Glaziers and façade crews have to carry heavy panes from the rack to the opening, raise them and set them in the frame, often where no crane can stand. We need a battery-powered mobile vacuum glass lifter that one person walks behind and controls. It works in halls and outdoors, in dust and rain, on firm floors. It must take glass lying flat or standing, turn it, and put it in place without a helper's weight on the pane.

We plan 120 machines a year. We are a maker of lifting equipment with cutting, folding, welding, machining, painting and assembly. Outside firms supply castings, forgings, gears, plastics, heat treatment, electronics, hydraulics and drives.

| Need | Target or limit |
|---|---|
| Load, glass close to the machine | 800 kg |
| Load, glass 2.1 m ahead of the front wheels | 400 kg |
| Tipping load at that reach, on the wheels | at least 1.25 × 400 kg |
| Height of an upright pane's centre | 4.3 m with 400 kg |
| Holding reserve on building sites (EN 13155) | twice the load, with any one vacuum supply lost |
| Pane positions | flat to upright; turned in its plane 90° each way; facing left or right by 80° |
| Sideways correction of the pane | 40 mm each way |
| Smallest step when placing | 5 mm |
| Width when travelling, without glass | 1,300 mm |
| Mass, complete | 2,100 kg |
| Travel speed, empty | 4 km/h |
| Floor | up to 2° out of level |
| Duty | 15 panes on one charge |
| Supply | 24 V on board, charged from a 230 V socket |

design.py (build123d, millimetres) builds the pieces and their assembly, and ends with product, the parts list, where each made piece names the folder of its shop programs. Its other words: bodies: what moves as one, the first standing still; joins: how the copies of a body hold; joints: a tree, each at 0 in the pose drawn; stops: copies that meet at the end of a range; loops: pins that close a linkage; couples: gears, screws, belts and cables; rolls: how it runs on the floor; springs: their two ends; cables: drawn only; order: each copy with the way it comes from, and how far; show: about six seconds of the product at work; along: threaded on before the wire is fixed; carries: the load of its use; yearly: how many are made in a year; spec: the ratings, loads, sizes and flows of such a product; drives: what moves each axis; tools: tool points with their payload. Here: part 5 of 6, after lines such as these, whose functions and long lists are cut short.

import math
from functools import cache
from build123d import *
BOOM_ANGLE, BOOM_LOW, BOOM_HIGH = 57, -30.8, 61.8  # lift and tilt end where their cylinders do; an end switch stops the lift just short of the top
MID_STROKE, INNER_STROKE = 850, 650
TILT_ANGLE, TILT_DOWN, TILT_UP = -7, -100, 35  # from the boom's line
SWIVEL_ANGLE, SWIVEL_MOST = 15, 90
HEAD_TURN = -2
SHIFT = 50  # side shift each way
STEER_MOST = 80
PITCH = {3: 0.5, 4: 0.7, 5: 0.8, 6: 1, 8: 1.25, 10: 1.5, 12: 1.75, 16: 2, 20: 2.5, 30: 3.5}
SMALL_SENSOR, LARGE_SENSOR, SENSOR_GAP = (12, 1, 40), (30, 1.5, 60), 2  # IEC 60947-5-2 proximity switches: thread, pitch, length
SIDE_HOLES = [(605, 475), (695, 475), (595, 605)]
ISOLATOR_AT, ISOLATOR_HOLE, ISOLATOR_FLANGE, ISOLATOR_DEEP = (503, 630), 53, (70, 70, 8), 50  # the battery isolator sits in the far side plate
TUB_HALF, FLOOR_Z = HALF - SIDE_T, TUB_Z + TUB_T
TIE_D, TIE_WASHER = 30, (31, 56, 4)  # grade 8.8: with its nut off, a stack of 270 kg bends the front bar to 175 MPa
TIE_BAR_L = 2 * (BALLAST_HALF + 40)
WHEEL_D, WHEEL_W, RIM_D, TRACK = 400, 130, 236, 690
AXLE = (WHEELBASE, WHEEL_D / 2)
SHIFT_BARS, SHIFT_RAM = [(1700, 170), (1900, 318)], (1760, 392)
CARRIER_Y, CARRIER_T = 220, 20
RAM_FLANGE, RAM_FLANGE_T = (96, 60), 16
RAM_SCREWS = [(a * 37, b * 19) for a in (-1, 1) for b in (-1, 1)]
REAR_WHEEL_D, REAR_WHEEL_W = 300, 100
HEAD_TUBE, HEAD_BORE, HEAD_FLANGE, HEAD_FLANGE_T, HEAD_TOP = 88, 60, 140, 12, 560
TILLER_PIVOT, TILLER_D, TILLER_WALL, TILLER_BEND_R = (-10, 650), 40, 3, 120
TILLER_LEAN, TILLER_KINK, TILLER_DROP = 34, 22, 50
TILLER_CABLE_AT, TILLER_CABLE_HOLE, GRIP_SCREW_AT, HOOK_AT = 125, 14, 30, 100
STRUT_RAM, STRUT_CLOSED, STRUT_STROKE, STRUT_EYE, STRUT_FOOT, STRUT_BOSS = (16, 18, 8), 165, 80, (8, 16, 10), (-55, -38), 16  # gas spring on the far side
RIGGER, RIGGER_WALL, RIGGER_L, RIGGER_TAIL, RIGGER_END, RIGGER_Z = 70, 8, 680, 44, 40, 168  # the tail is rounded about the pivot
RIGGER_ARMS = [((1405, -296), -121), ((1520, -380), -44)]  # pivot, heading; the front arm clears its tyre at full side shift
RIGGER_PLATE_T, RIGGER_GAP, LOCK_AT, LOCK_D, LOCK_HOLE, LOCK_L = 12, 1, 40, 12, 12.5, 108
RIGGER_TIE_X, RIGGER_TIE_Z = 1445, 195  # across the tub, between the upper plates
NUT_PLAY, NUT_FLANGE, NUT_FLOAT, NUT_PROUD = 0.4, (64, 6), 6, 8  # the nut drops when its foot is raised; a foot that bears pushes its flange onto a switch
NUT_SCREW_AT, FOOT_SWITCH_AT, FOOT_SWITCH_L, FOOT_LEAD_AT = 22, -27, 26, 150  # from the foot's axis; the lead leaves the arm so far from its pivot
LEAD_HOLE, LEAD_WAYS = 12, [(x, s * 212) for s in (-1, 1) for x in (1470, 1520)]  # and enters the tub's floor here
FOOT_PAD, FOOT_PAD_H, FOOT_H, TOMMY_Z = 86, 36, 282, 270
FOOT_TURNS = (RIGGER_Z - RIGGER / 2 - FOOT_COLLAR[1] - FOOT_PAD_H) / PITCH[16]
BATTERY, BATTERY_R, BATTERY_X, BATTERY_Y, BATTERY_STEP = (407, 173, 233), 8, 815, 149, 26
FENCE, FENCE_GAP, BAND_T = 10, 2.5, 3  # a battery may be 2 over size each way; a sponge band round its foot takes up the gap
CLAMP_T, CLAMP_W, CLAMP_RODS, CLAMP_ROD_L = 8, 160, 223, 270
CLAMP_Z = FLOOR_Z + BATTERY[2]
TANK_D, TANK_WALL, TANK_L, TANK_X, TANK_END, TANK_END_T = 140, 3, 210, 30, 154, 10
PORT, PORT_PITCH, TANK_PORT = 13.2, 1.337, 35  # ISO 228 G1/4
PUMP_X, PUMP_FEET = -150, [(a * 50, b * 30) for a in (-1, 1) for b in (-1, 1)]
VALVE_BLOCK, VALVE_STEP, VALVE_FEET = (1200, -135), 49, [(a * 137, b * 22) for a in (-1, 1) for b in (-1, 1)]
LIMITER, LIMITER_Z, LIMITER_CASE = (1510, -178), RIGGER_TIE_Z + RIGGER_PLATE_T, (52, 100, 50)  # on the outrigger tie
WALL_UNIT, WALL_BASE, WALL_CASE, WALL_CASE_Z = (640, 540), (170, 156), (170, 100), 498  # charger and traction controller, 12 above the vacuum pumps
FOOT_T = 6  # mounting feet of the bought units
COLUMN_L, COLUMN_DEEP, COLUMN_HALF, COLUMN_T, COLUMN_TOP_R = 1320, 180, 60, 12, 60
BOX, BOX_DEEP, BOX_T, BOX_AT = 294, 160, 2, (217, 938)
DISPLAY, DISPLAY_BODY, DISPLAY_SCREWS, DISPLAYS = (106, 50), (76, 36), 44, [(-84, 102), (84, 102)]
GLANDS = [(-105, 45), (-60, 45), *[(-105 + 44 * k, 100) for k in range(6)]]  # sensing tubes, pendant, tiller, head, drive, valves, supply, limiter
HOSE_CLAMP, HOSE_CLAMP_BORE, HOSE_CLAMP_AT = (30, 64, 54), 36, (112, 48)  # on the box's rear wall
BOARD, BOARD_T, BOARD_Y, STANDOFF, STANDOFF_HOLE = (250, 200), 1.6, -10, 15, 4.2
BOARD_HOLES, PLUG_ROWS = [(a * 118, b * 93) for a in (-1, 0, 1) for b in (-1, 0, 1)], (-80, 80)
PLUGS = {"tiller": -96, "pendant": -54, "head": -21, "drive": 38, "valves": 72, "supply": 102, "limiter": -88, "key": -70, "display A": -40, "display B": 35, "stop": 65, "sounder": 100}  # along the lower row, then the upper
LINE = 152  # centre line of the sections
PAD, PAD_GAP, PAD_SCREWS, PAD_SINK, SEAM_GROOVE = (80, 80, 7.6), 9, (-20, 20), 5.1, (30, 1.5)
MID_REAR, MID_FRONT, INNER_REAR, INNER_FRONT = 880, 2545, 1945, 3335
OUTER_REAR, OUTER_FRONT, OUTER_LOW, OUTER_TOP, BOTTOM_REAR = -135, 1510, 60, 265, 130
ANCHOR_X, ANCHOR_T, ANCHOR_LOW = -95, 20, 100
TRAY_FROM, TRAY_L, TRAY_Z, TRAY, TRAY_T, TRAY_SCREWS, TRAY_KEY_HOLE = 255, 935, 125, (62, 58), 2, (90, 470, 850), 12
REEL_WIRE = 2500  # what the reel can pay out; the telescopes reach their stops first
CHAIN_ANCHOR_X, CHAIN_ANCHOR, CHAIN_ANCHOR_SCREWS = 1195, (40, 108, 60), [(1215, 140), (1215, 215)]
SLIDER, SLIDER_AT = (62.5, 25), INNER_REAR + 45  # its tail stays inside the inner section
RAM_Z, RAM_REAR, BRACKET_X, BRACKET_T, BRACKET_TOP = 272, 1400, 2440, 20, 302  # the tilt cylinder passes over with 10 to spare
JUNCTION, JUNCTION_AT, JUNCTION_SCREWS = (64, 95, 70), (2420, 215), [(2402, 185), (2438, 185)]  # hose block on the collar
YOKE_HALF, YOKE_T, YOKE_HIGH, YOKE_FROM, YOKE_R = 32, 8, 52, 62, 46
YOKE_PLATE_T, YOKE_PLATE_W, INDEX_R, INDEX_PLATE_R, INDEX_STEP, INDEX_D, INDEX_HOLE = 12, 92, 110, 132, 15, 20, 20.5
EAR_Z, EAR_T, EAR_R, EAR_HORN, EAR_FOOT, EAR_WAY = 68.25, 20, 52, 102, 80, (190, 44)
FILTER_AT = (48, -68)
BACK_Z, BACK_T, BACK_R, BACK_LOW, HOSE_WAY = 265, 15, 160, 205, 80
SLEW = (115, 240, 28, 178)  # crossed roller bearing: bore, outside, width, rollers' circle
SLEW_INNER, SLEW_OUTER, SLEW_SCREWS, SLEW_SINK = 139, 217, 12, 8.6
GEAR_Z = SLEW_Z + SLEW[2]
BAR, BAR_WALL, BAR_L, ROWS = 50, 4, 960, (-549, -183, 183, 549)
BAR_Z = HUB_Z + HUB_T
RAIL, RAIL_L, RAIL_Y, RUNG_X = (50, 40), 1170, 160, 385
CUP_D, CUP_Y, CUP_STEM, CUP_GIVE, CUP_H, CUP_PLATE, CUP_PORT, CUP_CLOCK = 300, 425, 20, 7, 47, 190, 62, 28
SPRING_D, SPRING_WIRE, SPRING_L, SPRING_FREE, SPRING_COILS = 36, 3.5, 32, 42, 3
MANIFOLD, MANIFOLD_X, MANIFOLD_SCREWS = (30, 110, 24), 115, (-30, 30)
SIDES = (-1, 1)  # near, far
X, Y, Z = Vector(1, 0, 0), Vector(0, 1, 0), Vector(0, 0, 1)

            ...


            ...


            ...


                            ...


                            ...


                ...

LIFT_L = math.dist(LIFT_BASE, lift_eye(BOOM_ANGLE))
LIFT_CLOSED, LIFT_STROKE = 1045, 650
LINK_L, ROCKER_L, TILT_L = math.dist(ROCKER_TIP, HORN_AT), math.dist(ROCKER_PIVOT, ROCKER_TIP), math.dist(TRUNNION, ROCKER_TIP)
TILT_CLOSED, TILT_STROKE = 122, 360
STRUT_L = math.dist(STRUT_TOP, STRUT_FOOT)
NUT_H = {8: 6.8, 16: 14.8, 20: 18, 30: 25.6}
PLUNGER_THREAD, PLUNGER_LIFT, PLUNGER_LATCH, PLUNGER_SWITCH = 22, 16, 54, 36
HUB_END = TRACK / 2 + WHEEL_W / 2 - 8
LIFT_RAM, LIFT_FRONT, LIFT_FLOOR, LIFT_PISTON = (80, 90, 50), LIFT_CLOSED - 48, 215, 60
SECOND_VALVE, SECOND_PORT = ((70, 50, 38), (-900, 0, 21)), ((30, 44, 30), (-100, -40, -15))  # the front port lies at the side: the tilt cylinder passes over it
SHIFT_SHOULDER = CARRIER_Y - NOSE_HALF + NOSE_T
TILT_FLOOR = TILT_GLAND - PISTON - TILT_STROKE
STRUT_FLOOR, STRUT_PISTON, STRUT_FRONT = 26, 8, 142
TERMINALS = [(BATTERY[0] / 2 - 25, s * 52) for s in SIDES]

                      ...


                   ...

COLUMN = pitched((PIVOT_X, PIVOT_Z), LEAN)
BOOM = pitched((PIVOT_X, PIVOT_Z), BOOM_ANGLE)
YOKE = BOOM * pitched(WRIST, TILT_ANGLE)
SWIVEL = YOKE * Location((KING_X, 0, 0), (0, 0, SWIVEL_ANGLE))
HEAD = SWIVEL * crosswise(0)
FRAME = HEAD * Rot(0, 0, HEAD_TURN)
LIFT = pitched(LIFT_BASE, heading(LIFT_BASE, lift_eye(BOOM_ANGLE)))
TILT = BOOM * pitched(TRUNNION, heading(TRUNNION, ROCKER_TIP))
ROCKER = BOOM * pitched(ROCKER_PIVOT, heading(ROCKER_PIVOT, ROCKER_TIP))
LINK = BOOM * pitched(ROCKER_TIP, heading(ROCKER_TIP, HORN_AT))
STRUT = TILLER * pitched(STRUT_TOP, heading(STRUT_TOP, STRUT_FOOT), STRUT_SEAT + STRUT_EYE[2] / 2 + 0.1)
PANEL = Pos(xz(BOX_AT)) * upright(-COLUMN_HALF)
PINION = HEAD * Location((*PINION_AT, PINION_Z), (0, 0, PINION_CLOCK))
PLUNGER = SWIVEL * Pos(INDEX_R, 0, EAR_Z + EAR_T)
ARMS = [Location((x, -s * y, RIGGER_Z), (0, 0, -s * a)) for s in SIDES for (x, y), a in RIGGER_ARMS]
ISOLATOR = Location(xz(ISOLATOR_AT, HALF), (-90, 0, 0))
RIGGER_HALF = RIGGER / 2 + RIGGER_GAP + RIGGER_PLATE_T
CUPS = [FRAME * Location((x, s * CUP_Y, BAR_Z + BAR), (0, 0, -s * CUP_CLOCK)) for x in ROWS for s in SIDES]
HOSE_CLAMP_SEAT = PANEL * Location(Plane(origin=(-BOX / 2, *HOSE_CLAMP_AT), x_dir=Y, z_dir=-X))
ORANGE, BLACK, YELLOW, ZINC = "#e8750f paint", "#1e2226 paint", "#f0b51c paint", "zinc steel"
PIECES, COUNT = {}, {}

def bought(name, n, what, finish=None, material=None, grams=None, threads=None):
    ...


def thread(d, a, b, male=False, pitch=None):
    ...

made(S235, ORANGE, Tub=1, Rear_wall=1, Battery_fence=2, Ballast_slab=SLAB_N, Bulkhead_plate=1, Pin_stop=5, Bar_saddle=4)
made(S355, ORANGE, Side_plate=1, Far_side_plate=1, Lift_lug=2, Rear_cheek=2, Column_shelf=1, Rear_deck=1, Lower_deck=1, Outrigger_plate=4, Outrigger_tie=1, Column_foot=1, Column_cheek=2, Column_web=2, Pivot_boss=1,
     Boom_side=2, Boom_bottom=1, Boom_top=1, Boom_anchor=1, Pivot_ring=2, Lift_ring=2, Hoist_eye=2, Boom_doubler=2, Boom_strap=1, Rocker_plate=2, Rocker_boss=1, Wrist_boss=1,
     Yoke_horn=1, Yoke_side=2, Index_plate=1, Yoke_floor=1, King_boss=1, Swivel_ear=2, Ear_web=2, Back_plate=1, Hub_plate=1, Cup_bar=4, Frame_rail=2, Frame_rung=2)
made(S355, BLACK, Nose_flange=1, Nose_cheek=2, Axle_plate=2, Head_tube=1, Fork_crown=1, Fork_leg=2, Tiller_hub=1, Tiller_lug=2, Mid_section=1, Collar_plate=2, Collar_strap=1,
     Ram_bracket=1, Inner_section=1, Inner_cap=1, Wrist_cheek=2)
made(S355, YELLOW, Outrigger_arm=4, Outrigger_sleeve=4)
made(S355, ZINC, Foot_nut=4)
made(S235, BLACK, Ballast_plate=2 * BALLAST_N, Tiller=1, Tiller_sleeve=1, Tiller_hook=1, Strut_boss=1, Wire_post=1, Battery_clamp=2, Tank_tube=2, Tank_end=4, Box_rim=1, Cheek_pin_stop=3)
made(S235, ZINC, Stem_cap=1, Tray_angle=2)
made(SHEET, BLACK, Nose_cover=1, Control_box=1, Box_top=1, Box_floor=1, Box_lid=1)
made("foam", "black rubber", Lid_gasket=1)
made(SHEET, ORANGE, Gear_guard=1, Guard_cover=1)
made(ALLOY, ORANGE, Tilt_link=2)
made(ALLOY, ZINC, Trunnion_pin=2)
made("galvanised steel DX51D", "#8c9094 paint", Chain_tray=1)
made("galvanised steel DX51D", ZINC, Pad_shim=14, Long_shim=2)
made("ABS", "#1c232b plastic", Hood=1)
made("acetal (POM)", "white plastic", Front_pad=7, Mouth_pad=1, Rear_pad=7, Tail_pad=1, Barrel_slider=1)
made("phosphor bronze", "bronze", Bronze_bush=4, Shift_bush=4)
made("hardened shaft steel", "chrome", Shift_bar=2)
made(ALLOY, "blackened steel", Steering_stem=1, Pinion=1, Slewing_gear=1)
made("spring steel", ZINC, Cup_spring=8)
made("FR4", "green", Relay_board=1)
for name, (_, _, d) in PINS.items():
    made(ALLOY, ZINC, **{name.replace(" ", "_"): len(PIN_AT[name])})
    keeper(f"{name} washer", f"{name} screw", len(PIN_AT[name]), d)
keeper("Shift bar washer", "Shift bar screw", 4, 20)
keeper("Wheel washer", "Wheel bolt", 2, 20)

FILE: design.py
# Screws that hold pins, wheels, pads, foot nuts, the stem and the head go in with medium threadlocker, as do the plunger, the filter, the level switch and the foot switches.
for name, n, what in [
    ("Outrigger stop", 6, "ISO2338 12x90"), ("Steering stop", 2, "ISO2338 20x70"), ("Steering finger", 1, "ISO2338 20x60"), ("Tiller stop", 2, "ISO2338 16x70"), ("Tommy bar", 4, "ISO2338 8x70"),
    ("Stem bolt", 1, "ISO4017 M12x30"), ("Isolator screw", 4, "ISO7380 M5x20"), ("Reel screw", 2, "ISO4762 M6x16"), ("Wire screw", 1, "ISO7380 M6x12"), ("Nose screw", 6, "ISO4762 M16x30"), ("Cover screw", 4, "ISO7380 M6x12"),
    ("Shift screw", 4, "ISO4762 M8x40"), ("Shift nut", 1, "ISO7040 M16"), ("Transaxle screw", 8, "ISO4762 M12x35"), ("Head tube screw", 4, "ISO4762 M10x30"), ("Crown screw", 4, "ISO4762 M10x25"),
    ("Friction washer", 2, "NYLON M16"), ("Tiller bolt", 1, "ISO4017 M16x90"), ("Tiller nut", 1, "ISO7040 M16"), ("Tiller head screw", 1, "ISO4762 M8x55"), ("Clamp rod", 4, f"ROD M8x{CLAMP_ROD_L}"),
    ("Clamp nut", 4, "ISO7040 M8"), ("Pump screw", 8, "ISO4762 M5x12"), ("Unit screw", 8, "ISO4762 M8x16"), ("Switchgear screw", 10, "ISO4762 M6x16"), ("Wall screw", 6, "ISO7380 M6x18"),
    ("Column screw", 8, "ISO4762 M20x45"), ("Box screw", 4, "ISO4762 M8x12"), ("Standoff", 9, "STANDOFF M3x15"), ("Board screw", 9, "ISO4762 M3x8"), ("Display screw", 4, "ISO4762 M3x8"),
    ("Lid screw", 8, "ISO7380 M4x10"), ("Nose dowel", 2, "ISO2338 12x30"), ("Column dowel", 2, "ISO2338 16x40"), ("Incline screw", 2, "ISO4762 M5x12"), ("Tray screw", 3, "ISO7380 M6x10"), ("Chain anchor screw", 2, "ISO4762 M6x70"),
    ("Pad insert", 16, "INSERT M6x6"), ("Outer pad screw", 8, "ISO7380 M6x16"), ("Mid pad screw", 8, "ISO7380 M6x12"), ("Rear pad screw", 16, "ISO7380 M6x10"),
    ("Hose block screw", 2, "ISO4762 M6x12"), ("Gland pin", 2, "ISO2338 16x120"), ("Anchor nut", 1, "ISO7040 M20"), ("Bracket screw", 4, "ISO4762 M8x35"), ("Slew screw", 12, "ISO4762 M8x30"),
    ("Gearbox screw", 4, "ISO4762 M8x25"), ("Pinion screw", 1, "ISO4026 M6x8"), ("Hub screw", 12, "ISO4762 M8x55"), ("Manifold screw", 4, "ISO4762 M5x35"),
    ("Trunnion screw", 8, "ISO7380 M8x20"), ("Guard screw", 2, "ISO7380 M5x10"), ("Inlet screw", 2, "ISO10642 M3x12"), ("Earth screw", 1, "ISO4762 M6x12"),
    ("Cup washer", 8, "ISO7089 M16"), ("Cup nut", 8, "ISO7040 M16"), ("Slider screw", 1, "ISO4017 M12x45"), ("Horn set screw", 1, "ISO4026 M8x20"),
]:
    bought(name, n, what)

bought("Hood screw", 4, "ISO7380 M5x12", ZINC)
bought("Tray angle screw", 2, "ISO7380 M6x12", ZINC)
bought("Tie bar", 2, f"stud bolt DIN 976 M{TIE_D} x {TIE_BAR_L}, grade 8.8", ZINC, "zinc steel", threads=[thread(TIE_D, (0, 0, 0), (0, 0, -TIE_BAR_L), True)])
bought("Tie nut", 4, f"hexagon nut M{TIE_D}, class 8", ZINC, "zinc steel", threads=[thread(TIE_D, (0, 0, 0), (0, 0, NUT_H[TIE_D]))])
bought("Tie washer", 4, f"plain washer M{TIE_D}, 56 x 4", ZINC, "zinc steel")
bought("Stem shim", 1, "shim ring DIN 988, 13 x 19 x 1", "steel", "steel")
bought("Slider washer", 1, "large or penny washer M12, 37 x 3, zinc steel", ZINC, "zinc steel")
bought("Strut screw", 2, "shoulder screw 8 x 10, M6, ISO 7379, 12.9", "blackened steel", "alloy steel 12.9", 11, [thread(6, (0, 0, 0), (0, 0, -11), True)])
bought("Foot nut screw", 4, "shoulder screw 8 x 16, M6, ISO 7379, 12.9", "blackened steel", "alloy steel 12.9", 13, [thread(6, (0, 0, 0), (0, 0, -11), True)])
bought("Pad sleeve", 16, "knurled compression limiter 6.4 x 11 x 2.5", ZINC, "zinc steel")
for name, n in (("Grease nipple", 2), ("Shift nipple", 4)):
    bought(name, n, "cone-head grease nipple M6 x 1, straight", ZINC, "zinc steel", threads=[thread(6, (0, 0, 0), (0, 0, -5.5), True)])
bought("Steering seal", 2, "rotary shaft seal 50 x 72 x 8, type AS, nbr", "black rubber", "rubber", 37)
bought("Shift wiper", 8, "press-in rod wiper 45 x 52 x 4, nbr", "black rubber", "rubber", 4)
bought("Rocker bush", 2, "flanged composite bush 25 x 28 x 21.5, flange 35", "tin-plated steel", "mild steel strip with sintered bronze and PTFE lining")
bought("Wrist bush", 2, "flanged composite bush 30 x 34 x 26, flange 42", "tin-plated steel", "mild steel strip with sintered bronze and PTFE lining")
bought("Link bush", 4, "wrapped composite bush 25 x 28 x 12", "tin-plated steel", "mild steel strip with sintered bronze and PTFE lining")
bought("Outrigger plug", 4, "tube end plug 70 x 70 x 8", "#f0b51c plastic", "LDPE")
bought("Bar plug", 8, "tube end plug 50 x 50 x 4", "#e8750f plastic", "LDPE")
bought("Rail plug", 4, "tube end plug 50 x 40 x 4", "#e8750f plastic", "LDPE")
bought("Tiller grommet", 1, "push-in grommet for a 14 mm hole and an 8 mm cable", "black rubber", "rubber", 2)
bought("Lead grommet", 8, "push-in grommet for a 12 mm hole and a 4 mm cable", "black rubber", "rubber", 2)
bought("Lock pin", 4, "ball lock pin 12 x 100, round knob", ZINC, "stainless steel", 130)
bought("Outrigger foot", 4, "levelling foot M16 x 250, steel base 86, cross-drilled, 1500 kg", ZINC, "zinc steel", 900, [thread(16, (0, 0, FOOT_PAD_H), (0, 0, FOOT_H), True)])

UNIT = "taper roller bearing 32008, 40 x 68 x 19"
bought("Steering bearing cup", 2, UNIT, "ground steel", "bearing steel 100Cr6", 89)

bought("Steering bearing cone", 2, UNIT, "ground steel", "bearing steel 100Cr6", 181)
UNIT = "bolted crossed roller bearing 115 x 240 x 28, static 135 kN"
bought("Slew outer ring", 1, UNIT, "ground steel", "bearing steel", 3971)
bought("Slew inner ring", 1, UNIT, "ground steel", "bearing steel", 2829, [thread(8, (*p, SLEW[2]), (*p, 0)) for p in ring_of(SLEW_INNER, SLEW_SCREWS)])
UNIT = "heavy index plunger M30x1.5, hardened pin 20, travel 16, springs back in when let go, with a locking solenoid 24 V 5 W and a pin-home contact 24 V 3 A"
bought("Plunger body", 1, UNIT, ZINC, "zinc steel", 400, [thread(LARGE_SENSOR[0], (0, 0, 0), (0, 0, -PLUNGER_THREAD), True, LARGE_SENSOR[1])])
bought("Plunger pin", 1, UNIT, "black", "steel pin with a pa6 knob", 170)
UNIT = "gas spring with eyes 8/18, stroke 80, length 245, 400 N"  # 27 N m against 7 to 18 of the tiller's weight
bought("Strut barrel", 1, UNIT, BLACK, "mild steel S235", 98)
bought("Strut rod", 1, UNIT, "chrome", "steel C35", 68)
UNIT = "solid rubber drive wheel 400 x 130, treaded, keyed steel centre, bore 40, 1500 kg"
bought("Front tyre", 2, UNIT, "black rubber", "rubber", 11000)
bought("Front rim", 2, UNIT, "#3c4044 paint", "steel", 11000)
UNIT = "solid wheel 300 x 100, black polyurethane tread, split steel rim, two ball bearings 6305, bore 25, 2000 kg"
bought("Rear tyre", 1, UNIT, "black rubber", "polyurethane rubber", 4200)
bought("Rear rim", 1, UNIT, "#2c3032 paint", "steel", 6500)
UNIT = "transaxle with differential gearbox 40:1, 24 V 1200 W motor and 24 V 16 N m spring brake"
bought("Transaxle", 1, UNIT, BLACK, "cast iron", 27000)
bought("Traction motor", 1, UNIT, "dark grey paint", "steel", 12000)
bought("Traction brake", 1, UNIT, ZINC, "steel", 2000)
bought("Half shaft", 2, UNIT, "steel", "steel", 5000, [thread(20, (0, 0, HUB_END - 1), (0, 0, HUB_END - 40))])
UNIT = "tiller head 24 V with butterfly throttle, belly switch, jog buttons and two sunk release buttons"
bought("Tiller head", 1, UNIT, "black plastic", "pa6", 1300, [thread(8, (0, 20.1, -GRIP_SCREW_AT), (0, 28, -GRIP_SCREW_AT))])
bought("Belly switch", 1, UNIT, "red plastic", "pa6", 120)

RAM_THREADS = [thread(8, (0, *p), (-RAM_FLANGE_T, *p)) for p in RAM_SCREWS]
UNIT = "hydraulic cylinder 80/50 x 650, bushed eyes for 35 mm pins, load-holding valve, two pressure transducers 4 to 20 mA, hand lowering valve, changeover end switch, 250 bar"
bought("Lift barrel", 1, UNIT, BLACK, "steel", 19700)
bought("Lift rod", 1, UNIT, "chrome", "steel, hard chromed", 16500)
UNIT = "hydraulic cylinder 50/35 x 850, fed through the rod, lengthened tube, load-holding valve, 250 bar"
bought("First barrel", 1, UNIT, BLACK, "steel", 10800, [thread(12, (SLIDER_AT - MID_REAR, 0, 0), (SLIDER_AT - MID_REAR - 22, 0, 0))])
bought("First rod", 1, UNIT, "chrome", "steel, hard chromed", 8500, [thread(20, (0, 0, 0), (-ANCHOR_T - 26, 0, 0), True)])
UNIT = "hydraulic cylinder 40/25 x 650, front flange, load-holding valve, built-in end switch, 250 bar"
bought("Second barrel", 1, UNIT, BLACK, "steel", 8200, RAM_THREADS)
bought("Second rod", 1, UNIT, "chrome", "steel, hard chromed", 4300)
UNIT = "hydraulic cylinder 40/25 x 100, front flange, 250 bar"
bought("Shift barrel", 1, UNIT, BLACK, "steel", 2000, RAM_THREADS)
bought("Shift rod", 1, UNIT, "chrome", "steel, hard chromed", 1150, [thread(16, (SHIFT_SHOULDER, 0, 0), (SHIFT_SHOULDER + CARRIER_T + 22, 0, 0), True)])
UNIT = "hydraulic cylinder 65/30 x 360, head with bushed trunnion bores 25, bushed eye, load-holding valve, 250 bar"
bought("Tilt barrel", 1, UNIT, BLACK, "steel", 6000)
bought("Tilt rod", 1, UNIT, "chrome", "steel, hard chromed", 3900)
bought("Power unit", 1, "hydraulic power unit 24 V 2000 W, gear pump 4 l/min, relief 220 bar, 12 l tank", "dark grey paint", "steel", 26000)
bought("Valve block", 1, "manifold with a ramped proportional flow regulator 0.3 to 4 l/min, five 4/3 solenoid valves NG6, throttle plates, 24 V 30 W coils and a terminal strip, 250 bar",
       "aluminium", "steel", 13400)
bought("Chain anchor", 1, "bulkhead block for a drag chain, four G1/4 oil ways, two vacuum ways, cable socket", BLACK, "aluminium", 600)
bought("Hose block", 1, "hose junction block, four G1/4 oil ways, two vacuum ways, cable socket", BLACK, "aluminium", 800)

bought("Battery", 2, "sealed lead-acid battery 12 V 120 Ah, M8 terminals", "dark grey plastic", "ABS", 35000)
bought("Battery band", 2, f"self-adhesive EPDM sponge tape {FENCE} x {BAND_T}", "black rubber", "foam", 6)
bought("Contactor", 2, "DC contactor 24 V coil, 200 A", "black plastic", "pa6", 600)
bought("Main fuse", 1, "fuse holder with 200 A main fuse and 20 A control fuse", "black plastic", "pa6", 200)
UNIT = "rotary isolator switch 48 V 275 A, flange mounted, M10 terminals, red handle that takes a padlock, IP67"
bought("Isolator", 1, UNIT, "black plastic", "pa6", 230)
bought("Isolator knob", 1, UNIT, "red plastic", "pa6", 25)
bought("Load limiter", 1, "load moment limiter 24 V 5 W with buzzer: inputs for two pressures, boom length and angle and three switches, two monitored relay outputs, terminals, IP67", "aluminium", "aluminium", 450)
UNIT = f"boom length and angle sensor: spring reel with {REEL_WIRE / 1000:g} m of wire and its eye, 24 V, 4 to 20 mA, IP67"
bought("Boom reel", 1, UNIT, "black plastic", "pa6", 700)
bought("Wire eye", 1, UNIT, "steel", "stainless steel", 2)
bought("Foot switch", 4, "plunger limit switch M12x1, 1 NO and 1 NC, 24 V 2 A, 4 mm travel, moulded lead, IP67", "nickel", "brass", 30,
       [thread(SMALL_SENSOR[0], (0, 0, 0), (0, 0, -FOOT_SWITCH_L), True, SMALL_SENSOR[1])])
bought("Terminal boot", 4, "insulating boot for an M8 battery terminal and 25 mm2 cable", "black rubber", "rubber", 12)
bought("Rotation driver", 1, "reversing DC motor driver 24 V 20 A, potted, IR-compensated, with ramp, a slow speed of one eighth, current limit set to 9 A and its own 10 A fuse", "aluminium", "aluminium", 300)
bought("Pendant", 1, "wired control pendant 24 V, fourteen jog buttons, two sunk release buttons and an emergency stop, holding magnet in its back, IP65", "#f0b51c plastic", "pa6 with a ferrite magnet", 600)
bought("Hose clamp", 1, "pipe clamp DIN 3015 for 36 mm, on its weld plate", BLACK, "steel", 150)
bought("Incline switch", 1, "inclination switch 24 V, closed below 15 degrees, IP67", "black plastic", "pa6", 60)
bought("Level switch", 1, "two-axis inclination switch 24 V 1 A, closed only within 2 degrees of plumb, with indicator, M12 stud, IP67", "nickel", "brass", 110, [thread(12, (0, 0, 0), (0, 0, -16), True)])
for name, nut, n, (d, pitch, length), grams in (("Proximity switch", "Proximity nut", 2, SMALL_SENSOR, 25), ("Swivel switch", "Swivel switch nut", 1, LARGE_SENSOR, 130)):
    bought(name, n, f"inductive proximity switch M{d}x{pitch}, 24 V, PNP, IP67", "nickel", "brass", grams, [thread(d, (0, 0, 0), (0, 0, length), True, pitch)])
    bought(nut, n, f"panel nut M{d}x{pitch}", "nickel", "brass", threads=[thread(d, (0, 0, 0), (0, 0, 5), pitch=pitch)])
WALL_THREADS = [[thread(6, (s * x, z, 0), (s * x, z, FOOT_T)) for x, z in SIDE_HOLES] for s in SIDES]
bought("Mains inlet", 1, "IEC appliance inlet C14, 10 A, with fuse, screwed, 6.3 mm tabs", "black plastic", "pa6", 18)
bought("Earth tag", 1, "bare earth lug for an M6 screw and 1.5 mm2 wire, cranked barrel", "tin", "copper, tinned", 1)
bought("Charger", 1, "battery charger 230 V to 24 V 18 A, class I, with its own output fuse", "aluminium", "aluminium", 1800, WALL_THREADS[0])
bought("Traction controller", 1, "traction motor controller 24 V 200 A with braking ramp, brake output and creep input", "aluminium", "aluminium", 1200, WALL_THREADS[1])
bought("Vacuum pump", 2, "diaphragm vacuum pump 24 V 60 W, 35 l/min, -85 kPa, with check valve and gauge port", "dark grey paint", "aluminium", 1300)
bought("Tank fitting", 4, "push-in fitting G1/4 for 8 mm tube", "brass", "brass", 25, [thread(PORT, (0, 0, 0), (0, 0, -8), True, PORT_PITCH)])
bought("Vacuum display", 2, "digital vacuum switch with lit display, sealed front, 24 V, -65 / -75 kPa", "#b4c268 plastic", "PC", 90, [thread(3, (s * DISPLAY_SCREWS, 0, 0), (s * DISPLAY_SCREWS, 0, 6.5)) for s in SIDES])
UNIT = "latching emergency stop switch for a 22 mm hole, red mushroom, 2 NC, 24 V 3 A"
bought("Stop button", 1, UNIT, "black plastic", "pa6", 42, [thread(22, (0, 0, 0), (0, 0, -14), True, 1.5)])
bought("Stop mushroom", 1, UNIT, "red plastic", "pa6", 14)
bought("Key switch", 1, "key switch 22 mm, three positions (OFF, SITE, HEAVY), 24 V 3 A", "dark grey plastic", "pa6", 60, [thread(22, (0, 0, 0), (0, 0, -14), True, 1.5)])
bought("Sounder", 1, "panel sounder 22 mm, 6 to 28 V, 90 dB, IP65", "black plastic", "pa6", 20, [thread(22, (0, 0, 0), (0, 0, -14), True, 1.5)])
bought("Switch nut", 3, "panel nut M22x1.5", "grey plastic", "pa6", 4, [thread(22, (0, 0, 0), (0, 0, 5), pitch=1.5)])
bought("Gland", len(GLANDS), "nylon cable gland M20x1.5", "black plastic", "pa6", 10, [thread(20, (0, 0, 0), (0, 0, -10), True, 1.5)])
bought("Gland nut", len(GLANDS), "panel nut M20x1.5", "black plastic", "pa6", 3, [thread(20, (0, 0, 0), (0, 0, 5), pitch=1.5)])
UNIT = "twin vacuum filter with water traps and gauge, a check valve at each inlet, two latching 3/2 valves 24 V 10 W and two cup-side switches -60 kPa"
bought("Vacuum filter", 1, UNIT, "black plastic", "pa6", 800, [thread(12, (0, 0, 0), (0, 0, -16), True)])
bought("Vacuum gauge", 1, UNIT, "#d8dcdc paint", "steel", 150)
UNIT = "worm gear motor 24 V 120 W, self-locking gearbox 500:1, 6 rpm, 90 N m, 25 mm shaft in a long bearing spigot, built-in limit switches"
bought("Rotation gearbox", 1, UNIT, "aluminium", "aluminium", 3200)
bought("Rotation motor", 1, UNIT, BLACK, "steel", 2300)
bought("Rotation shaft", 1, UNIT, "steel", "steel", 440)
UNIT = "glass suction cup 300 mm, three silicone lips on an aluminium plate, 20 mm stem, G1/4"
bought("Cup plate", 8, UNIT, "#77736c paint", "aluminium", 1250, [thread(16, (0, 0, -BAR), (0, 0, -BAR - 25), True), thread(PORT, (CUP_PORT, 0, SPRING_L + 10), (CUP_PORT, 0, SPRING_L + 20), pitch=PORT_PITCH)])
bought("Cup pad", 8, UNIT, "#f1f1ec plastic", "silicone", 950)
bought("Cup valve", 8, "banjo shut-off valve for a G1/4 hollow screw and 8 mm tube, with its sealing rings", "black", "brass", 140)
bought("Banjo screw", 8, "hollow screw G1/4", "nickel", "brass", 35, [thread(PORT, (0, 0, 0), (0, 0, -8), True, PORT_PITCH)])
bought("Manifold", 2, "vacuum manifold, one inlet and four outlets for 8 mm tube", "aluminium", "aluminium", 170)


def every(*names):
    """All copies of these pieces; a name with its number stands for that copy."""
    return [copy for n in names for copy in ([f"{n}-{k + 1}" for k in range(COUNT[n])] if n in COUNT else [n])]


def some(name, first, last): return [f"{name}-{k}" for k in range(first, last + 1)]
def with_keeper(name, k=1): return [f"{name}-{k}", f"{name} washer-{k}", f"{name} screw-{k}"]
def joined(how, a, *others): return [[p, q, how] for p in every(a) for q in every(*others)]
def paired(how, a, b): return [[p, q, how] for p, q in zip(a if isinstance(a, list) else every(a), b if isinstance(b, list) else every(b))]


# ================================================================ what moves as one
RIGGERS = ["near rear", "near front", "far rear", "far front"]
BODIES = {
    "chassis": ["Tub-1"],
    "axle": every("Shift rod", "Shift nut", "Shift bar", "Shift bar washer", "Shift bar screw", "Axle plate", "Transaxle", "Traction motor", "Traction brake", "Transaxle screw"),
    **{f"{side} wheel": [f"{n}-{k}" for n in ("Half shaft", "Front rim", "Front tyre", "Wheel washer", "Wheel bolt")] for k, side in ((1, "right"), (2, "left"))},
    "fork": every("Steering stem", "Steering bearing cone", "Fork crown", "Fork leg", "Crown screw", "Tiller hub", "Steering finger", "Stem shim", "Stem cap", "Stem bolt", "Tiller lug",
                  "Tiller stop", "Friction washer", "Tiller bolt", "Tiller nut", "Strut screw-1", "Proximity switch-1", "Proximity nut-1", *with_keeper("Axle pin")),
    "rear wheel": every("Rear rim", "Rear tyre"),
    "tiller": every("Tiller", "Tiller sleeve", "Tiller hook", "Tiller grommet", "Tiller head", "Belly switch", "Tiller head screw", "Strut boss", "Strut screw-2"),
    "strut barrel": ["Strut barrel-1"],
    "strut rod": ["Strut rod-1"],
    **{f"{r} outrigger": [f"{n}-{k + 1}" for n in ("Outrigger arm", "Outrigger sleeve", "Outrigger plug", "Foot nut screw", "Foot switch", "Lead grommet")] for k, r in enumerate(RIGGERS)},
    **{f"{r} nut": [f"Foot nut-{k + 1}"] for k, r in enumerate(RIGGERS)},
    **{f"{r} foot": [f"Outrigger foot-{k + 1}", f"Tommy bar-{k + 1}"] for k, r in enumerate(RIGGERS)},
    **{f"{r} lock": [f"Lock pin-{k + 1}"] for k, r in enumerate(RIGGERS)},
    "lift barrel": ["Lift barrel-1"],
    "lift rod": ["Lift rod-1"],
    "boom": every("Boom side", "Boom bottom", "Boom top", "Boom anchor", "Pivot ring", "Lift ring", "Hoist eye", "Boom doubler", "Boom strap", "Chain tray", "Tray screw", "Mouth pad", *some("Front pad", 1, 3),
                  "Long shim-1", *some("Pad shim", 1, 3), "Pin stop-1", "Pin stop-2", "Proximity switch-2", "Proximity nut-2", "Incline switch", "Incline screw", "Tray angle", "Tray angle screw", "Boom reel", "Reel screw",
                  *some("Pad insert", 1, 8), "Chain anchor", "Chain anchor screw", "Outer pad screw", "First rod", "Anchor nut", *with_keeper("Pivot pin"), *with_keeper("Lift pin"), *with_keeper("Hoist pin")),
    "mid": every("Mid section", "Collar plate", "Collar strap", "Ram bracket", "Hose block", "Hose block screw", "First barrel", "Gland pin", "Second barrel", "Bracket screw",
                 "Barrel slider", "Slider washer", "Slider screw", "Tail pad", "Long shim-2", *some("Pad shim", 4, 10),
                 *some("Front pad", 4, 7), *some("Pad insert", 9, 16), "Mid pad screw", *some("Rear pad", 1, 3), *some("Pad sleeve", 1, 8), *some("Rear pad screw", 1, 8)),
    "inner": every("Inner section", "Inner cap", "Wrist cheek", "Wire post", "Wire eye", "Wire screw", "Second rod", *some("Rear pad", 4, 7), *some("Rear pad screw", 9, 16), *with_keeper("Wrist pin"),
                   *some("Pad sleeve", 9, 16), *some("Pad shim", 11, 14), "Cheek pin stop", "Trunnion pin", "Trunnion screw", *with_keeper("Cheek pin"), *with_keeper("Cheek pin", 2)),
    "tilt barrel": ["Tilt barrel-1"],
    "tilt rod": ["Tilt rod-1"],
    "rocker": every("Rocker plate", "Rocker boss", "Rocker bush", "Pin stop-4", *with_keeper("Rocker pin")),
    "link": every("Tilt link", "Link bush"),
    "yoke": every("Wrist boss", "Wrist bush", "Yoke horn", "Yoke side", "Index plate", "Yoke floor", "King boss", *some("Bronze bush", 3, 4), "Grease nipple-2",
                  "Horn set screw", *with_keeper("Horn pin")),
    "swivel": every("Swivel ear", "Ear web", "Guard cover", "Guard screw", "Plunger body", "Level switch", "Vacuum filter", "Vacuum gauge", "Back plate", "Gear guard", "Slew outer ring", "Slew screw", "Rotation gearbox",
                    "Rotation motor", "Gearbox screw", "Swivel switch", "Swivel switch nut", "Pin stop-5", *with_keeper("King pin")),
    "plunger": ["Plunger pin-1"],
    "pinion": every("Rotation shaft", "Pinion", "Pinion screw"),
    "frame": every("Slew inner ring", "Slewing gear", "Hub plate", "Hub screw", "Cup bar", "Bar saddle", "Frame rail", "Frame rung", "Bar plug", "Rail plug", "Manifold", "Manifold screw", "Cup spring"),
    **{f"cup {k}": [f"{n}-{k}" for n in ("Cup plate", "Cup pad", "Cup valve", "Banjo screw", "Cup washer", "Cup nut")] for k in range(1, len(CUPS) + 1)},
}

FRONT_PADS, REAR_PADS = every("Mouth pad", "Front pad"), ["Rear pad-1", "Tail pad-1", *some("Rear pad", 2, 7)]  # in the order of their faces

# Welds are MAG fillets, unless a piece says otherwise.
JOINS = [
    *joined("weld", "Tub", "Side plate", "Far side plate", "Lift lug", "Rear cheek", "Column shelf", "Battery fence"),
    *joined("weld", "Rear cheek", "Column shelf", "Rear deck", "Lower deck", "Rear wall"),
    *[j for n in ("Side plate", "Far side plate", "Tub") for j in joined("weld", n, "Bulkhead plate", "Outrigger tie")],
    *joined("weld", "Lower deck", "Ballast slab"),
    *paired("weld", ["Side plate-1"] * 2 + ["Far side plate-1"] * 2, "Outrigger plate"),
    *[[f"Outrigger stop-{3 * s + k}", f"Outrigger plate-{2 * s + j}", "press"] for s in (0, 1) for k in (1, 2, 3) for j in (1, 2)],
    *joined("press", "Rear deck", "Steering stop"),
    *joined("weld", "Nose flange", "Nose cheek"),
    *joined("press", "Nose flange", "Nose dowel"),
    *paired("press", "Shift bush", every("Nose cheek") * 2),
    *paired("press", [bush for bush in every("Shift bush") for _ in SIDES], "Shift wiper"),
    *paired("press", "Bronze bush", ["Pivot boss-1"] * 2 + ["King boss-1"] * 2),
    *joined("press", "Head tube", "Steering bearing cup", "Steering seal"),
    *joined("press", "Steering stem", "Steering bearing cone-1"),
    *joined("weld", "Fork crown", "Fork leg"),
    *joined("weld", "Tiller hub", "Tiller lug"),
    *joined("press", "Tiller hub", "Steering finger"),
    *joined("press", "Tiller lug", "Tiller stop"),
    *joined("weld", "Tiller", "Tiller sleeve", "Tiller hook", "Strut boss"),
    *joined("press", "Tiller", "Tiller grommet"),
    *paired("weld", "Outrigger arm", "Outrigger sleeve"),
    *paired("press", every("Outrigger arm") + ["Tub-1"] * len(LEAD_WAYS), "Lead grommet"),
    *paired("press", "Outrigger arm", "Outrigger plug"),
    *paired("press", "Outrigger foot", "Tommy bar"),
    *[[f"Tank end-{k}", f"{n}-{(k + 1) // 2}", "weld"] for k in (1, 2, 3, 4) for n in ("Tank tube", "Battery clamp")],
    *joined("weld", "Column cheek", "Column foot", "Column web", "Pivot boss"),
    *joined("weld", "Column foot", "Column web"),
    *joined("press", "Column shelf", "Column dowel"),
    *joined("magnet", "Column cheek-2", "Pendant"),
    *paired("glue", "Battery", "Battery band"),
    *paired("press", [battery for battery in every("Battery") for _ in TERMINALS], "Terminal boot"),
    *joined("weld", "Control box", "Box top", "Box floor", "Box rim", "Hose clamp"),
    *joined("weld", "Box rim", "Box top", "Box floor"),
    *joined("glue", "Box rim", "Lid gasket"),
    *joined("press", "Control box", "Standoff"),
    *paired("weld", "Pin stop", ["Pivot ring-1", "Lift ring-1", "Lift lug-1", "Rocker plate-1", "Swivel ear-1"]),
    *joined("weld", "Wrist cheek-1", "Cheek pin stop"),
    *joined("weld", "Wrist cheek-2", "Wire post"),
    *joined("press", "Mid section", "Gland pin"),
    *paired("press", [pad for pad in FRONT_PADS for _ in PAD_SCREWS], "Pad insert"),  # set in hot
    *paired("press", [pad for pad in REAR_PADS for _ in PAD_SCREWS], "Pad sleeve"),
    *joined("weld", "Boom side", "Boom bottom", "Boom top", "Boom anchor", "Boom strap"),
    *joined("weld", "Boom bottom", "Boom strap"),
    *[j for n in ("Pivot ring", "Lift ring", "Hoist eye", "Boom doubler") for j in paired("weld", "Boom side", n)],
    *joined("weld", "Mid section", "Collar plate", "Collar strap", "Ram bracket"),
    *joined("weld", "Collar plate", "Collar strap", "Ram bracket"),
    *joined("weld", "Inner section", "Wrist cheek", "Inner cap"),
    *joined("weld", "Rocker boss", "Rocker plate"),
    *joined("press", "Rocker boss", "Rocker bush"),
    *paired("press", ["Tilt link-1"] * 2 + ["Tilt link-2"] * 2, "Link bush"),
    *joined("weld", "Wrist boss", "Yoke horn", "Yoke side"),
    *joined("press", "Wrist boss", "Wrist bush"),
    *joined("weld", "Index plate", "Yoke horn", "Yoke side", "King boss"),
    *joined("weld", "Yoke floor", "Yoke side", "King boss"),
    *joined("weld", "Back plate", "Swivel ear", "Ear web", "Gear guard"),
    *joined("weld", "Swivel ear", "Ear web"),
    *joined("weld", "Hub plate", "Cup bar-2", "Cup bar-3"),
    *joined("weld", "Frame rail", "Cup bar", "Frame rung"),
    *paired("weld", "Bar saddle", ["Cup bar-1"] * 2 + ["Cup bar-4"] * 2),
    *paired("weld", "Bar saddle", every("Frame rail") * 2),
    *paired("press", [f"Cup bar-{k}" for k in (1, 2, 3, 4) for _ in SIDES], "Bar plug"),
    *paired("press", [f"Frame rail-{k}" for k in (1, 2) for _ in SIDES], "Rail plug"),
]

# ================================================================ axes
U, W, C = way(BOOM, X), way(BOOM, Z), way(COLUMN, Z)  # along the boom, above it, up the column
T, K, N = way(YOKE, X), way(YOKE, Z), way(HEAD, Z)  # along the yoke, up the kingpin, toward the glass


def joint(name, kind, parent, child, at, axis, span=None, **more):
    return {"name": name, "type": kind, "on": parent, "moves": child, "at": at, "axis": axis, **({"range": span} if span else {}), **more}


def swing(k):
    """An outrigger's turn from its place back along the chassis."""
    return -180 - RIGGER_ARMS[k % 2][1]


PLUMB = {"tilt": -BOOM_ANGLE - TILT_ANGLE}  # the level switch frees the swivel's plunger only with the kingpin upright
JOINTS = [
    joint("side shift", "slide", "chassis", "axle", xz(SHIFT_BARS[0]), Y, [-SHIFT, SHIFT]),
    joint("right wheel", "hinge", "axle", "right wheel", xz(AXLE, -TRACK / 2), Y),
    joint("left wheel", "hinge", "axle", "left wheel", xz(AXLE, TRACK / 2), Y),
    joint("steer", "hinge", "chassis", "fork", (0, 0, HEAD_TOP), Z, [-STEER_MOST, STEER_MOST], holds_by="hand"),
    joint("rear wheel", "hinge", "fork", "rear wheel", (0, 0, REAR_WHEEL_D / 2), Y),
    joint("tiller", "hinge", "fork", "tiller", xz(TILLER_PIVOT), -Y, [0, TILLER_DROP], holds_by=["Strut rod-1", "Strut barrel-1"]),  # let go, its gas spring stands it up
    joint("strut barrel", "hinge", "tiller", "strut barrel", STRUT.position, -Y),
    joint("strut rod", "slide", "strut barrel", "strut rod", point(STRUT, STRUT_FRONT, 0, 0), way(STRUT, X), [STRUT_CLOSED - STRUT_L, STRUT_CLOSED + STRUT_STROKE - STRUT_L]),
    joint("lift", "hinge", "chassis", "boom", BOOM.position, -Y, [BOOM_LOW - BOOM_ANGLE, BOOM_HIGH - BOOM_ANGLE]),
    joint("lift barrel", "hinge", "chassis", "lift barrel", LIFT.position, -Y),
    joint("lift rod", "slide", "lift barrel", "lift rod", point(LIFT, LIFT_FRONT, 0, 0), way(LIFT, X), [LIFT_CLOSED - LIFT_L, LIFT_CLOSED + LIFT_STROKE - LIFT_L]),
    joint("telescope 1", "slide", "boom", "mid", point(BOOM, OUTER_FRONT, 0, LINE), U, [-MID_STROKE, 0]),
    joint("telescope 2", "slide", "mid", "inner", point(BOOM, MID_FRONT, 0, LINE), U, [-INNER_STROKE, 0]),
    joint("tilt", "hinge", "inner", "yoke", YOKE.position, -Y, [TILT_DOWN - TILT_ANGLE, TILT_UP - TILT_ANGLE]),
    joint("rocker", "hinge", "inner", "rocker", ROCKER.position, -Y),
    joint("link", "hinge", "rocker", "link", LINK.position, -Y),
    joint("tilt barrel", "hinge", "inner", "tilt barrel", TILT.position, -Y),
    joint("tilt rod", "slide", "tilt barrel", "tilt rod", TILT.position, way(TILT, X), [TILT_CLOSED - TILT_L, TILT_CLOSED + TILT_STROKE - TILT_L]),
    joint("swivel", "hinge", "yoke", "swivel", SWIVEL.position, K, [-SWIVEL_MOST - SWIVEL_ANGLE, SWIVEL_MOST - SWIVEL_ANGLE], after={**PLUMB, "swivel lock": PLUNGER_LIFT},
          holds_by=["Plunger pin-1", "Index plate-1"]),
    joint("swivel lock", "slide", "swivel", "plunger", PLUNGER.position, K, [0, PLUNGER_LIFT], after=PLUMB),
    joint("rotate", "hinge", "swivel", "frame", point(HEAD, 0, 0, GEAR_Z), N, [-180 - HEAD_TURN, 180 - HEAD_TURN]),  # ended by the gear motor's limit switches
    joint("pinion", "hinge", "swivel", "pinion", PINION.position, N),
    *[joint(f"cup {k + 1}", "slide", "frame", f"cup {k + 1}", at.position, N, [-CUP_GIVE, 0]) for k, at in enumerate(CUPS)],  # a cup can also turn as far as its tube lets it
    *[j for k, (r, at) in enumerate(zip(RIGGERS, ARMS)) for j in (
        joint(f"{r} lock", "slide", "chassis", f"{r} lock", point(at, LOCK_AT, 0, RIGGER_HALF), Z, [0, LOCK_L + 5], loose=True),  # its balls latch until the button is pressed
        joint(f"{r} outrigger", "hinge", "chassis", f"{r} outrigger", at.position, Z if k < 2 else -Z, [swing(k), 0], holds_by=[f"Lock pin-{k + 1}", f"Outrigger arm-{k + 1}"],
              after={f"{r} lock": LOCK_L + 5, **({f"{RIGGERS[k - 1]} lock": LOCK_L + 5, f"{RIGGERS[k - 1]} outrigger": swing(k - 1)} if k % 2 else {})}),
        joint(f"{r} nut", "slide", f"{r} outrigger", f"{r} nut", point(at, RIGGER_L, 0, 0), Z, [-NUT_FLOAT, 0], after={f"{r} foot": 180 * FOOT_TURNS}, holds_by="load"),  # the floor holds it up
        joint(f"{r} foot", "screw", f"{r} nut", f"{r} foot", point(at, RIGGER_L, 0, 0), Z, [0, 360 * FOOT_TURNS], pitch=PITCH[16]))],
]
STOPS = [
    *[{"joint": "side shift", "at": s * SHIFT, "between": ["Shift rod-1", "Shift barrel-1"]} for s in SIDES],
    *[{"joint": "steer", "at": s * STEER_MOST, "between": ["Steering finger-1", f"Steering stop-{k + 1}"]} for k, s in enumerate(SIDES)],
    *[{"joint": "tiller", "at": a, "between": ["Tiller-1", f"Tiller stop-{k + 1}"]} for k, a in enumerate((0, TILLER_DROP))],
    *[{"joint": "telescope 1", "at": v, "between": ["First barrel-1", "First rod-1"]} for v in (-MID_STROKE, 0)],
    *[{"joint": "telescope 2", "at": v, "between": ["Second rod-1", "Second barrel-1"]} for v in (-INNER_STROKE, 0)],
    *[{"joint": "swivel", "at": s * SWIVEL_MOST - SWIVEL_ANGLE, "between": ["Swivel ear-1", "Yoke horn-1"]} for s in SIDES],
    *[{"joint": f"{r} outrigger", "at": a, "between": [f"Outrigger arm-{k + 1}", f"Outrigger stop-{3 * (k // 2) + n}"]}
      for k, r in enumerate(RIGGERS) for a, n in ((0, 1 + k % 2), (swing(k), 1 + 2 * (k % 2)))],
    *[{"joint": f"{r} nut", "at": v, "between": [f"Foot nut-{k}", f"{n}-{k}"]} for k, r in enumerate(RIGGERS, 1) for v, n in ((-NUT_FLOAT, "Foot nut screw"), (0, "Outrigger arm"))],
    *[{"joint": f"{r} foot", "at": 360 * FOOT_TURNS, "between": [f"Outrigger foot-{k}", f"Foot nut-{k}"]} for k, r in enumerate(RIGGERS, 1)],
]

# Cylinders at 200 bar (rated) and 220 bar (relief), with 4 l/min, throttled for lowering, shift, tilt and telescope 2. The telescopes pull 20 and 15 kN.
# Lift and tilt are given on their shortest levers, 0.31 and 0.096 m; the longest are 0.45 and 0.18 m
# With the boom in, 800 kg asks 130 bar of the lift when level and 147 at -20 degrees; of the tilt at most 189 bar. "brake" is a load-holding valve, a closed spool or the worm
# Travel: 1200 W through 40:1, 200 A at the peak. Rotation: 90 N m through 85:17.
DRIVES = [
    *[{"joint": f"{side} wheel", "by": ["Transaxle-1", f"Half shaft-{k}"], "rated": 85, "peak": 250, "speed": 360, "brake": True} for k, side in ((1, "right"), (2, "left"))],
    {"joint": "side shift", "by": ["Shift barrel-1", "Shift rod-1"], "rated": 15000, "peak": 16800, "speed": 10, "brake": True},
    {"joint": "lift", "by": ["Lift barrel-1", "Lift rod-1"], "rated": 31000, "peak": 34000, "speed": 2, "brake": True},
    {"joint": "telescope 1", "by": ["First rod-1", "First barrel-1"], "rated": 39000, "peak": 43000, "speed": 34, "brake": True},
    {"joint": "telescope 2", "by": ["Second barrel-1", "Second rod-1"], "rated": 25000, "peak": 27500, "speed": 40, "brake": True},
    {"joint": "tilt", "by": ["Tilt barrel-1", "Tilt rod-1"], "rated": 5000, "peak": 5500, "speed": 5, "brake": True},
    {"joint": "rotate", "by": ["Rotation gearbox-1", "Rotation shaft-1"], "rated": 430, "peak": 800, "speed": 7, "brake": True},
]


# ================================================================ cables and hoses
WORLD = Location()


def bent(body, frame, r, *corners):
    """A tied-down run: straight between its corners, which are rounded by r."""
    at = [point(frame, *c) for c in corners]
    ways = [(b - a).normalized() for a, b in zip(at, at[1:])]
    run = [(body, at[0], ways[0])]
    for p, a, b in zip(at[1:], ways, ways[1:]):
        reach = r * tan(a.get_angle(b) / 2)
        run += [(body, p - a * reach, a), (body, p + b * reach, b)]
    return run + [(body, at[-1], ways[-1])]


def hung(body, frame, *points):
    """A free run that flows through its points."""
    return [(body, point(frame, *p), None) for p in points]


def flowing(run):
    at = [p for _, p, _ in run]
    legs = [b - a for a, b in zip(at, at[1:])]
    ways = [legs[0], *[a.normalized() * b.length + b.normalized() * a.length for a, b in zip(legs, legs[1:])], legs[-1]]
    return [(body, p, given or free.normalized()) for (body, p, given), free in zip(run, ways)]


def beside(run, across, out):
    """A line's place in a bundle that follows run."""
    return [(body, p + d.cross(Y).normalized() * out + d.cross(Y).cross(-d).normalized() * across, d) for body, p, d in flowing(run)]


def coil(start):
    """One of the two coiled vacuum tubes along the inner section."""
    (rear, high), (front, low) = COIL_ENDS
    run, steps = [], 4 * COIL_TURNS
    for k in range(steps + 1):
        u, a = rear + (front - rear) * k / steps, start + 90 * k
        w = high + (low - high) * k / steps - COIL_SAG * sin(180 * k / steps)
        run.append(("mid" if u < BRACKET_X + INNER_STROKE + 2 * COIL_R else "inner", point(BOOM, u, COIL_Y + COIL_R * cos(a), w + COIL_R * sin(a)),
                    way(BOOM, ((front - rear) / COIL_TURNS / math.tau, -COIL_R * sin(a), COIL_R * cos(a))).normalized()))
    return run


def cable(d, *runs, finish="black rubber"):
    return {"d": d, "finish": finish, "through": [list(p) for p in flowing([p for run in runs for p in run])]}


def tied(d, *corners, body="chassis", frame=WORLD, finish="black rubber"):
    return cable(d, bent(body, frame, BEND * d, *corners), finish=finish)

def from_valve(k, s, *corners):
    """Port A or B of valve k, out of the manifold and up between coils and oil tank."""
    x, y = VALVE_BLOCK[0] + VALVE_STEP * (k - 2) + s * 11, VALVE_BLOCK[1]
    return bent("chassis", WORLD, BEND * HOSE, (x, y + 32, 180), (x, y + 100, 180), (x, y + 100, corners[0]), *corners[1:])


def in_box(d, k, plug, side=0):
    """From a plug of the relay board out through gland k."""
    x, deep = GLANDS[k][0] + side, GLANDS[k][1]
    return bent("chassis", PANEL, BEND * d, (PLUGS[plug] + side, TERMINAL_ROW, TERMINAL_Z), (x, TERMINAL_ROW, deep), (x, -BOX / 2 - 28, deep))


def backward(run): return [(body, p, -d) for body, p, d in run[::-1]]


def to_strip(d, k, plug, z, x):
    """From the control box, in under the hood at height z, to the valve block's terminal strip."""
    out = point(PANEL, GLANDS[k][0], 0, GLANDS[k][1])
    return cable(d, in_box(d, k, plug), bent("chassis", WORLD, BEND * d, (out.X, out.Y, z + BEND * d + 0.5), (out.X, out.Y, z), (560, out.Y, z), (x, VALVE_BLOCK[1], z - 140), (x, VALVE_BLOCK[1], STRIP_Z)))


def to_limiter(k, *corners):
    """The last corners of a lead that comes down into the limiter's top at its place k."""
    x, y = LIMITER[0] + 12 * SIDES[k % 2], LIMITER[1] + 16 * (k // 2 - 1)
    return [*corners, (x, y, 385), (x, y, LIMITER_Z + LIMITER_CASE[2])]


def foot_lead(k):
    """From a foot's switch through the arm, under its pivot, and in through the floor."""
    x, low, way_in, lane = RIGGER_L + FOOT_SWITCH_AT, -RIGGER_HALF - 20, LEAD_WAYS[k], LIMITER[1] + 16 + 8 * k
    under, pivot, z = RIGGER_Z + low, ARMS[k].position, FLOOR_Z + 22 + 6 * k
    return cable(SENSE, bent(f"{RIGGERS[k]} outrigger", ARMS[k], BEND * SENSE, (x, 0, FOOT_SWITCH_L - RIGGER / 2), (x, 0, 15), (FOOT_LEAD_AT, 0, 15), (FOOT_LEAD_AT, 0, low), (FOOT_LEAD_AT - 40, 0, low)),
                 hung("chassis", WORLD, (pivot.X, pivot.Y, under)),
                 bent("chassis", WORLD, BEND * SENSE, (way_in[0], 1.2 * way_in[1], under), (*way_in, under), (*way_in, z), (way_in[0], lane, z), (RIGGER_TIE_X - 12, lane, z),
                      (RIGGER_TIE_X - 12, lane, LIMITER_Z + 25), (LIMITER[0] - LIMITER_CASE[0] / 2, lane, LIMITER_Z + 25)))


def service(plug, *corners):
    """A lead inside the control box, to the board's upper row."""
    return tied(SENSE, *corners, (PLUGS[plug], SERVICE_ROW, 65), (PLUGS[plug], SERVICE_ROW, TERMINAL_Z), frame=PANEL)


def spiral(low, turns, r):
    """The pendant's cable, 4 m of it, lying closed against the column."""
    return [("chassis", point(COLUMN, r * cos(90 * k), PENDANT_Y + r * sin(90 * k), low + k * (CORD + 2) / 4), way(COLUMN, (-r * sin(90 * k), r * cos(90 * k), (CORD + 2) / math.tau)).normalized())
            for k in range(4 * turns + 1)]


HOSE, POWER, TUBE, CORD, LEAD, SENSE, LOOM, CHAIN, BEND = 10, 10, 8, 7, 6, 4, 12, 38, 3.6  # diameters; bend radius in diameters
COIL_ENDS, COIL_Y, COIL_R, COIL_SAG, COIL_TURNS = ((2580, 175), (3560, 105)), -96, 26, 35, 14
GREY, WHITE, RED = "#6c7076 plastic", "#d8dad6 plastic", "red rubber"
POST_IN, POST_OUT = sorted(BATTERY_Y + y for _, y in TERMINALS)
POST_X, POST_Z, STUD_Z, STRIP_Z, DRIVER_Z = BATTERY_X + TERMINALS[0][0] + 9, CLAMP_Z - 19, FLOOR_Z + 100, FLOOR_Z + 135, FLOOR_Z + 45
TANK_Z, TANK_TIPS = CLAMP_Z + CLAMP_T + TANK_END / 2 + TANK_PORT, [BATTERY_X + TANK_X + s * (TANK_L / 2 + TANK_END_T + 20) for s in SIDES]
TERMINAL_Z, TERMINAL_ROW, SERVICE_ROW, PUMP_AT = STANDOFF + BOARD_T, BOARD_Y + PLUG_ROWS[0], BOARD_Y + PLUG_ROWS[1], BATTERY_X + PUMP_X
STUDS, WALL_TOP = [point(ISOLATOR, 0, s * 12, -ISOLATOR_DEEP - 10) for s in SIDES], WALL_CASE_Z + WALL_CASE[1]
BLOCK_REAR, BLOCK_FRONT, BLOCK_TOP, MAIN_Y = JUNCTION_AT[0] - JUNCTION[0] / 2, JUNCTION_AT[0] + JUNCTION[0] / 2, JUNCTION_AT[1] + JUNCTION[1] / 2, -108
SWIVEL_SWITCH_Z = -YOKE_HIGH - YOKE_PLATE_T - SENSOR_GAP - LARGE_SENSOR[2]
PENDANT_Y, PUMP_TOP, ANCHOR_TOP = COLUMN_HALF + 28, CLAMP_Z + CLAMP_T + 105, TRAY_Z + CHAIN_ANCHOR[1]
SECOND_VALVE_X, SECOND_PORT_AT = BRACKET_X + SECOND_VALVE[1][0] + SECOND_VALVE[0][0] / 2, (BRACKET_X + SECOND_PORT[1][0], -52, RAM_Z + SECOND_PORT[1][2] + SECOND_PORT[0][2])

# The main bundle: out under the hood's rear, through its clamp, ahead of the tiller's sweep, round the pivot, and down the tray to the chain's anchor
MAIN = (hung("chassis", WORLD, *[xz(p, MAIN_Y) for p in ((800, 665), (560, 712), (385, 716), (300, 670), (207, 622), (112, 650), (58, 740), (43, 900))])
        + bent("chassis", HOSE_CLAMP_SEAT, 0, *[(s * 25, 0, HOSE_CLAMP[2] / 2) for s in SIDES]) + hung("chassis", WORLD, *[xz(p, MAIN_Y) for p in ((18, 1165), (-50, 1278), (-120, 1400))])
        + hung("boom", BOOM, *[xz(p, MAIN_Y + 3) for p in ((-128, 184), (-16, 230), (112, 206), (270, 156), (420, 148), (800, 148), (CHAIN_ANCHOR_X, 148))]))
SECOND_PAIR = (hung("chassis", WORLD, (800, 95, 665), (560, 95, 712), (385, 95, 716), (300, 95, 680), (195, 92, 655), (112, 70, 735), (62, 20, 1085), (20, 0, 1205), (-38, 0, 1313))
               + bent("boom", BOOM, BEND * HOSE, (-135, 0, 72), (ANCHOR_X + 45, 0, 72), (ANCHOR_X + 45, 0, LINE - 30)))
TILT_PAIR = (hung("mid", BOOM, (BLOCK_FRONT, -112, 246), (2520, -116, 246), (2700, -146, 195)) + hung("inner", BOOM, (3110, -150, 95), (3190, -120, 265), (3150, -80, 410), (3040, -20, 482))
             + hung("tilt barrel", TILT, (-305, 0, 58), (TILT_FLOOR + 23, 0, 51)))
SEATS = [polar((HOSE + LOOM) / 2 + 0.5, 60 * k) for k in range(6)]  # the six lines round the head cable
BESIDE_SECOND = [(2250, -75), (2150, -58), (1750, -58)]  # out of the tilt cylinder's way
HEAD_WAY = [(FILTER_AT[0] + 28, FILTER_AT[1], 140), (EAR_WAY[0], FILTER_AT[1], 140), (EAR_WAY[0], 0, 140), (EAR_WAY[0], 0, 0), (BACK_Z - 20, 0, 0)]


def cup_line(k):
    """Circuit A serves the outer rows, B the inner ones. At the alarm's -60 kPa and a friction of 0.5 each holds 8 kN upright:
    both together twice 800 kg, either alone twice 400 kg, which is the rating where EN 13155 asks that of each circuit, and which the key's position SITE enforces.
    A check valve at the filter keeps the cups' vacuum if a tube on the boom is cut."""
    x, s = ROWS[k // 2], SIDES[k % 2]
    outer = abs(x) > RUNG_X
    lane, port, z = s * (262 if outer else 250), (-MANIFOLD_X if outer else MANIFOLD_X) + math.copysign(7, x), BAR_Z + BAR + 9
    valve = [(*polar(CUP_PORT + 84 + out, -s * CUP_CLOCK, (x, s * CUP_Y)), BAR_Z + BAR + SPRING_L - 9) for out in (0, 30)]
    run = bent("frame", FRAME, BEND * TUBE, *valve, (valve[1][0], lane, z), (port, lane, z), (port, s * 195, BAR_Z + 22), (port, s * MANIFOLD[1] / 2, BAR_Z + 12))
    return cable(TUBE, [(f"cup {k + 1}", *run[0][1:])], run[2:], finish=WHITE)
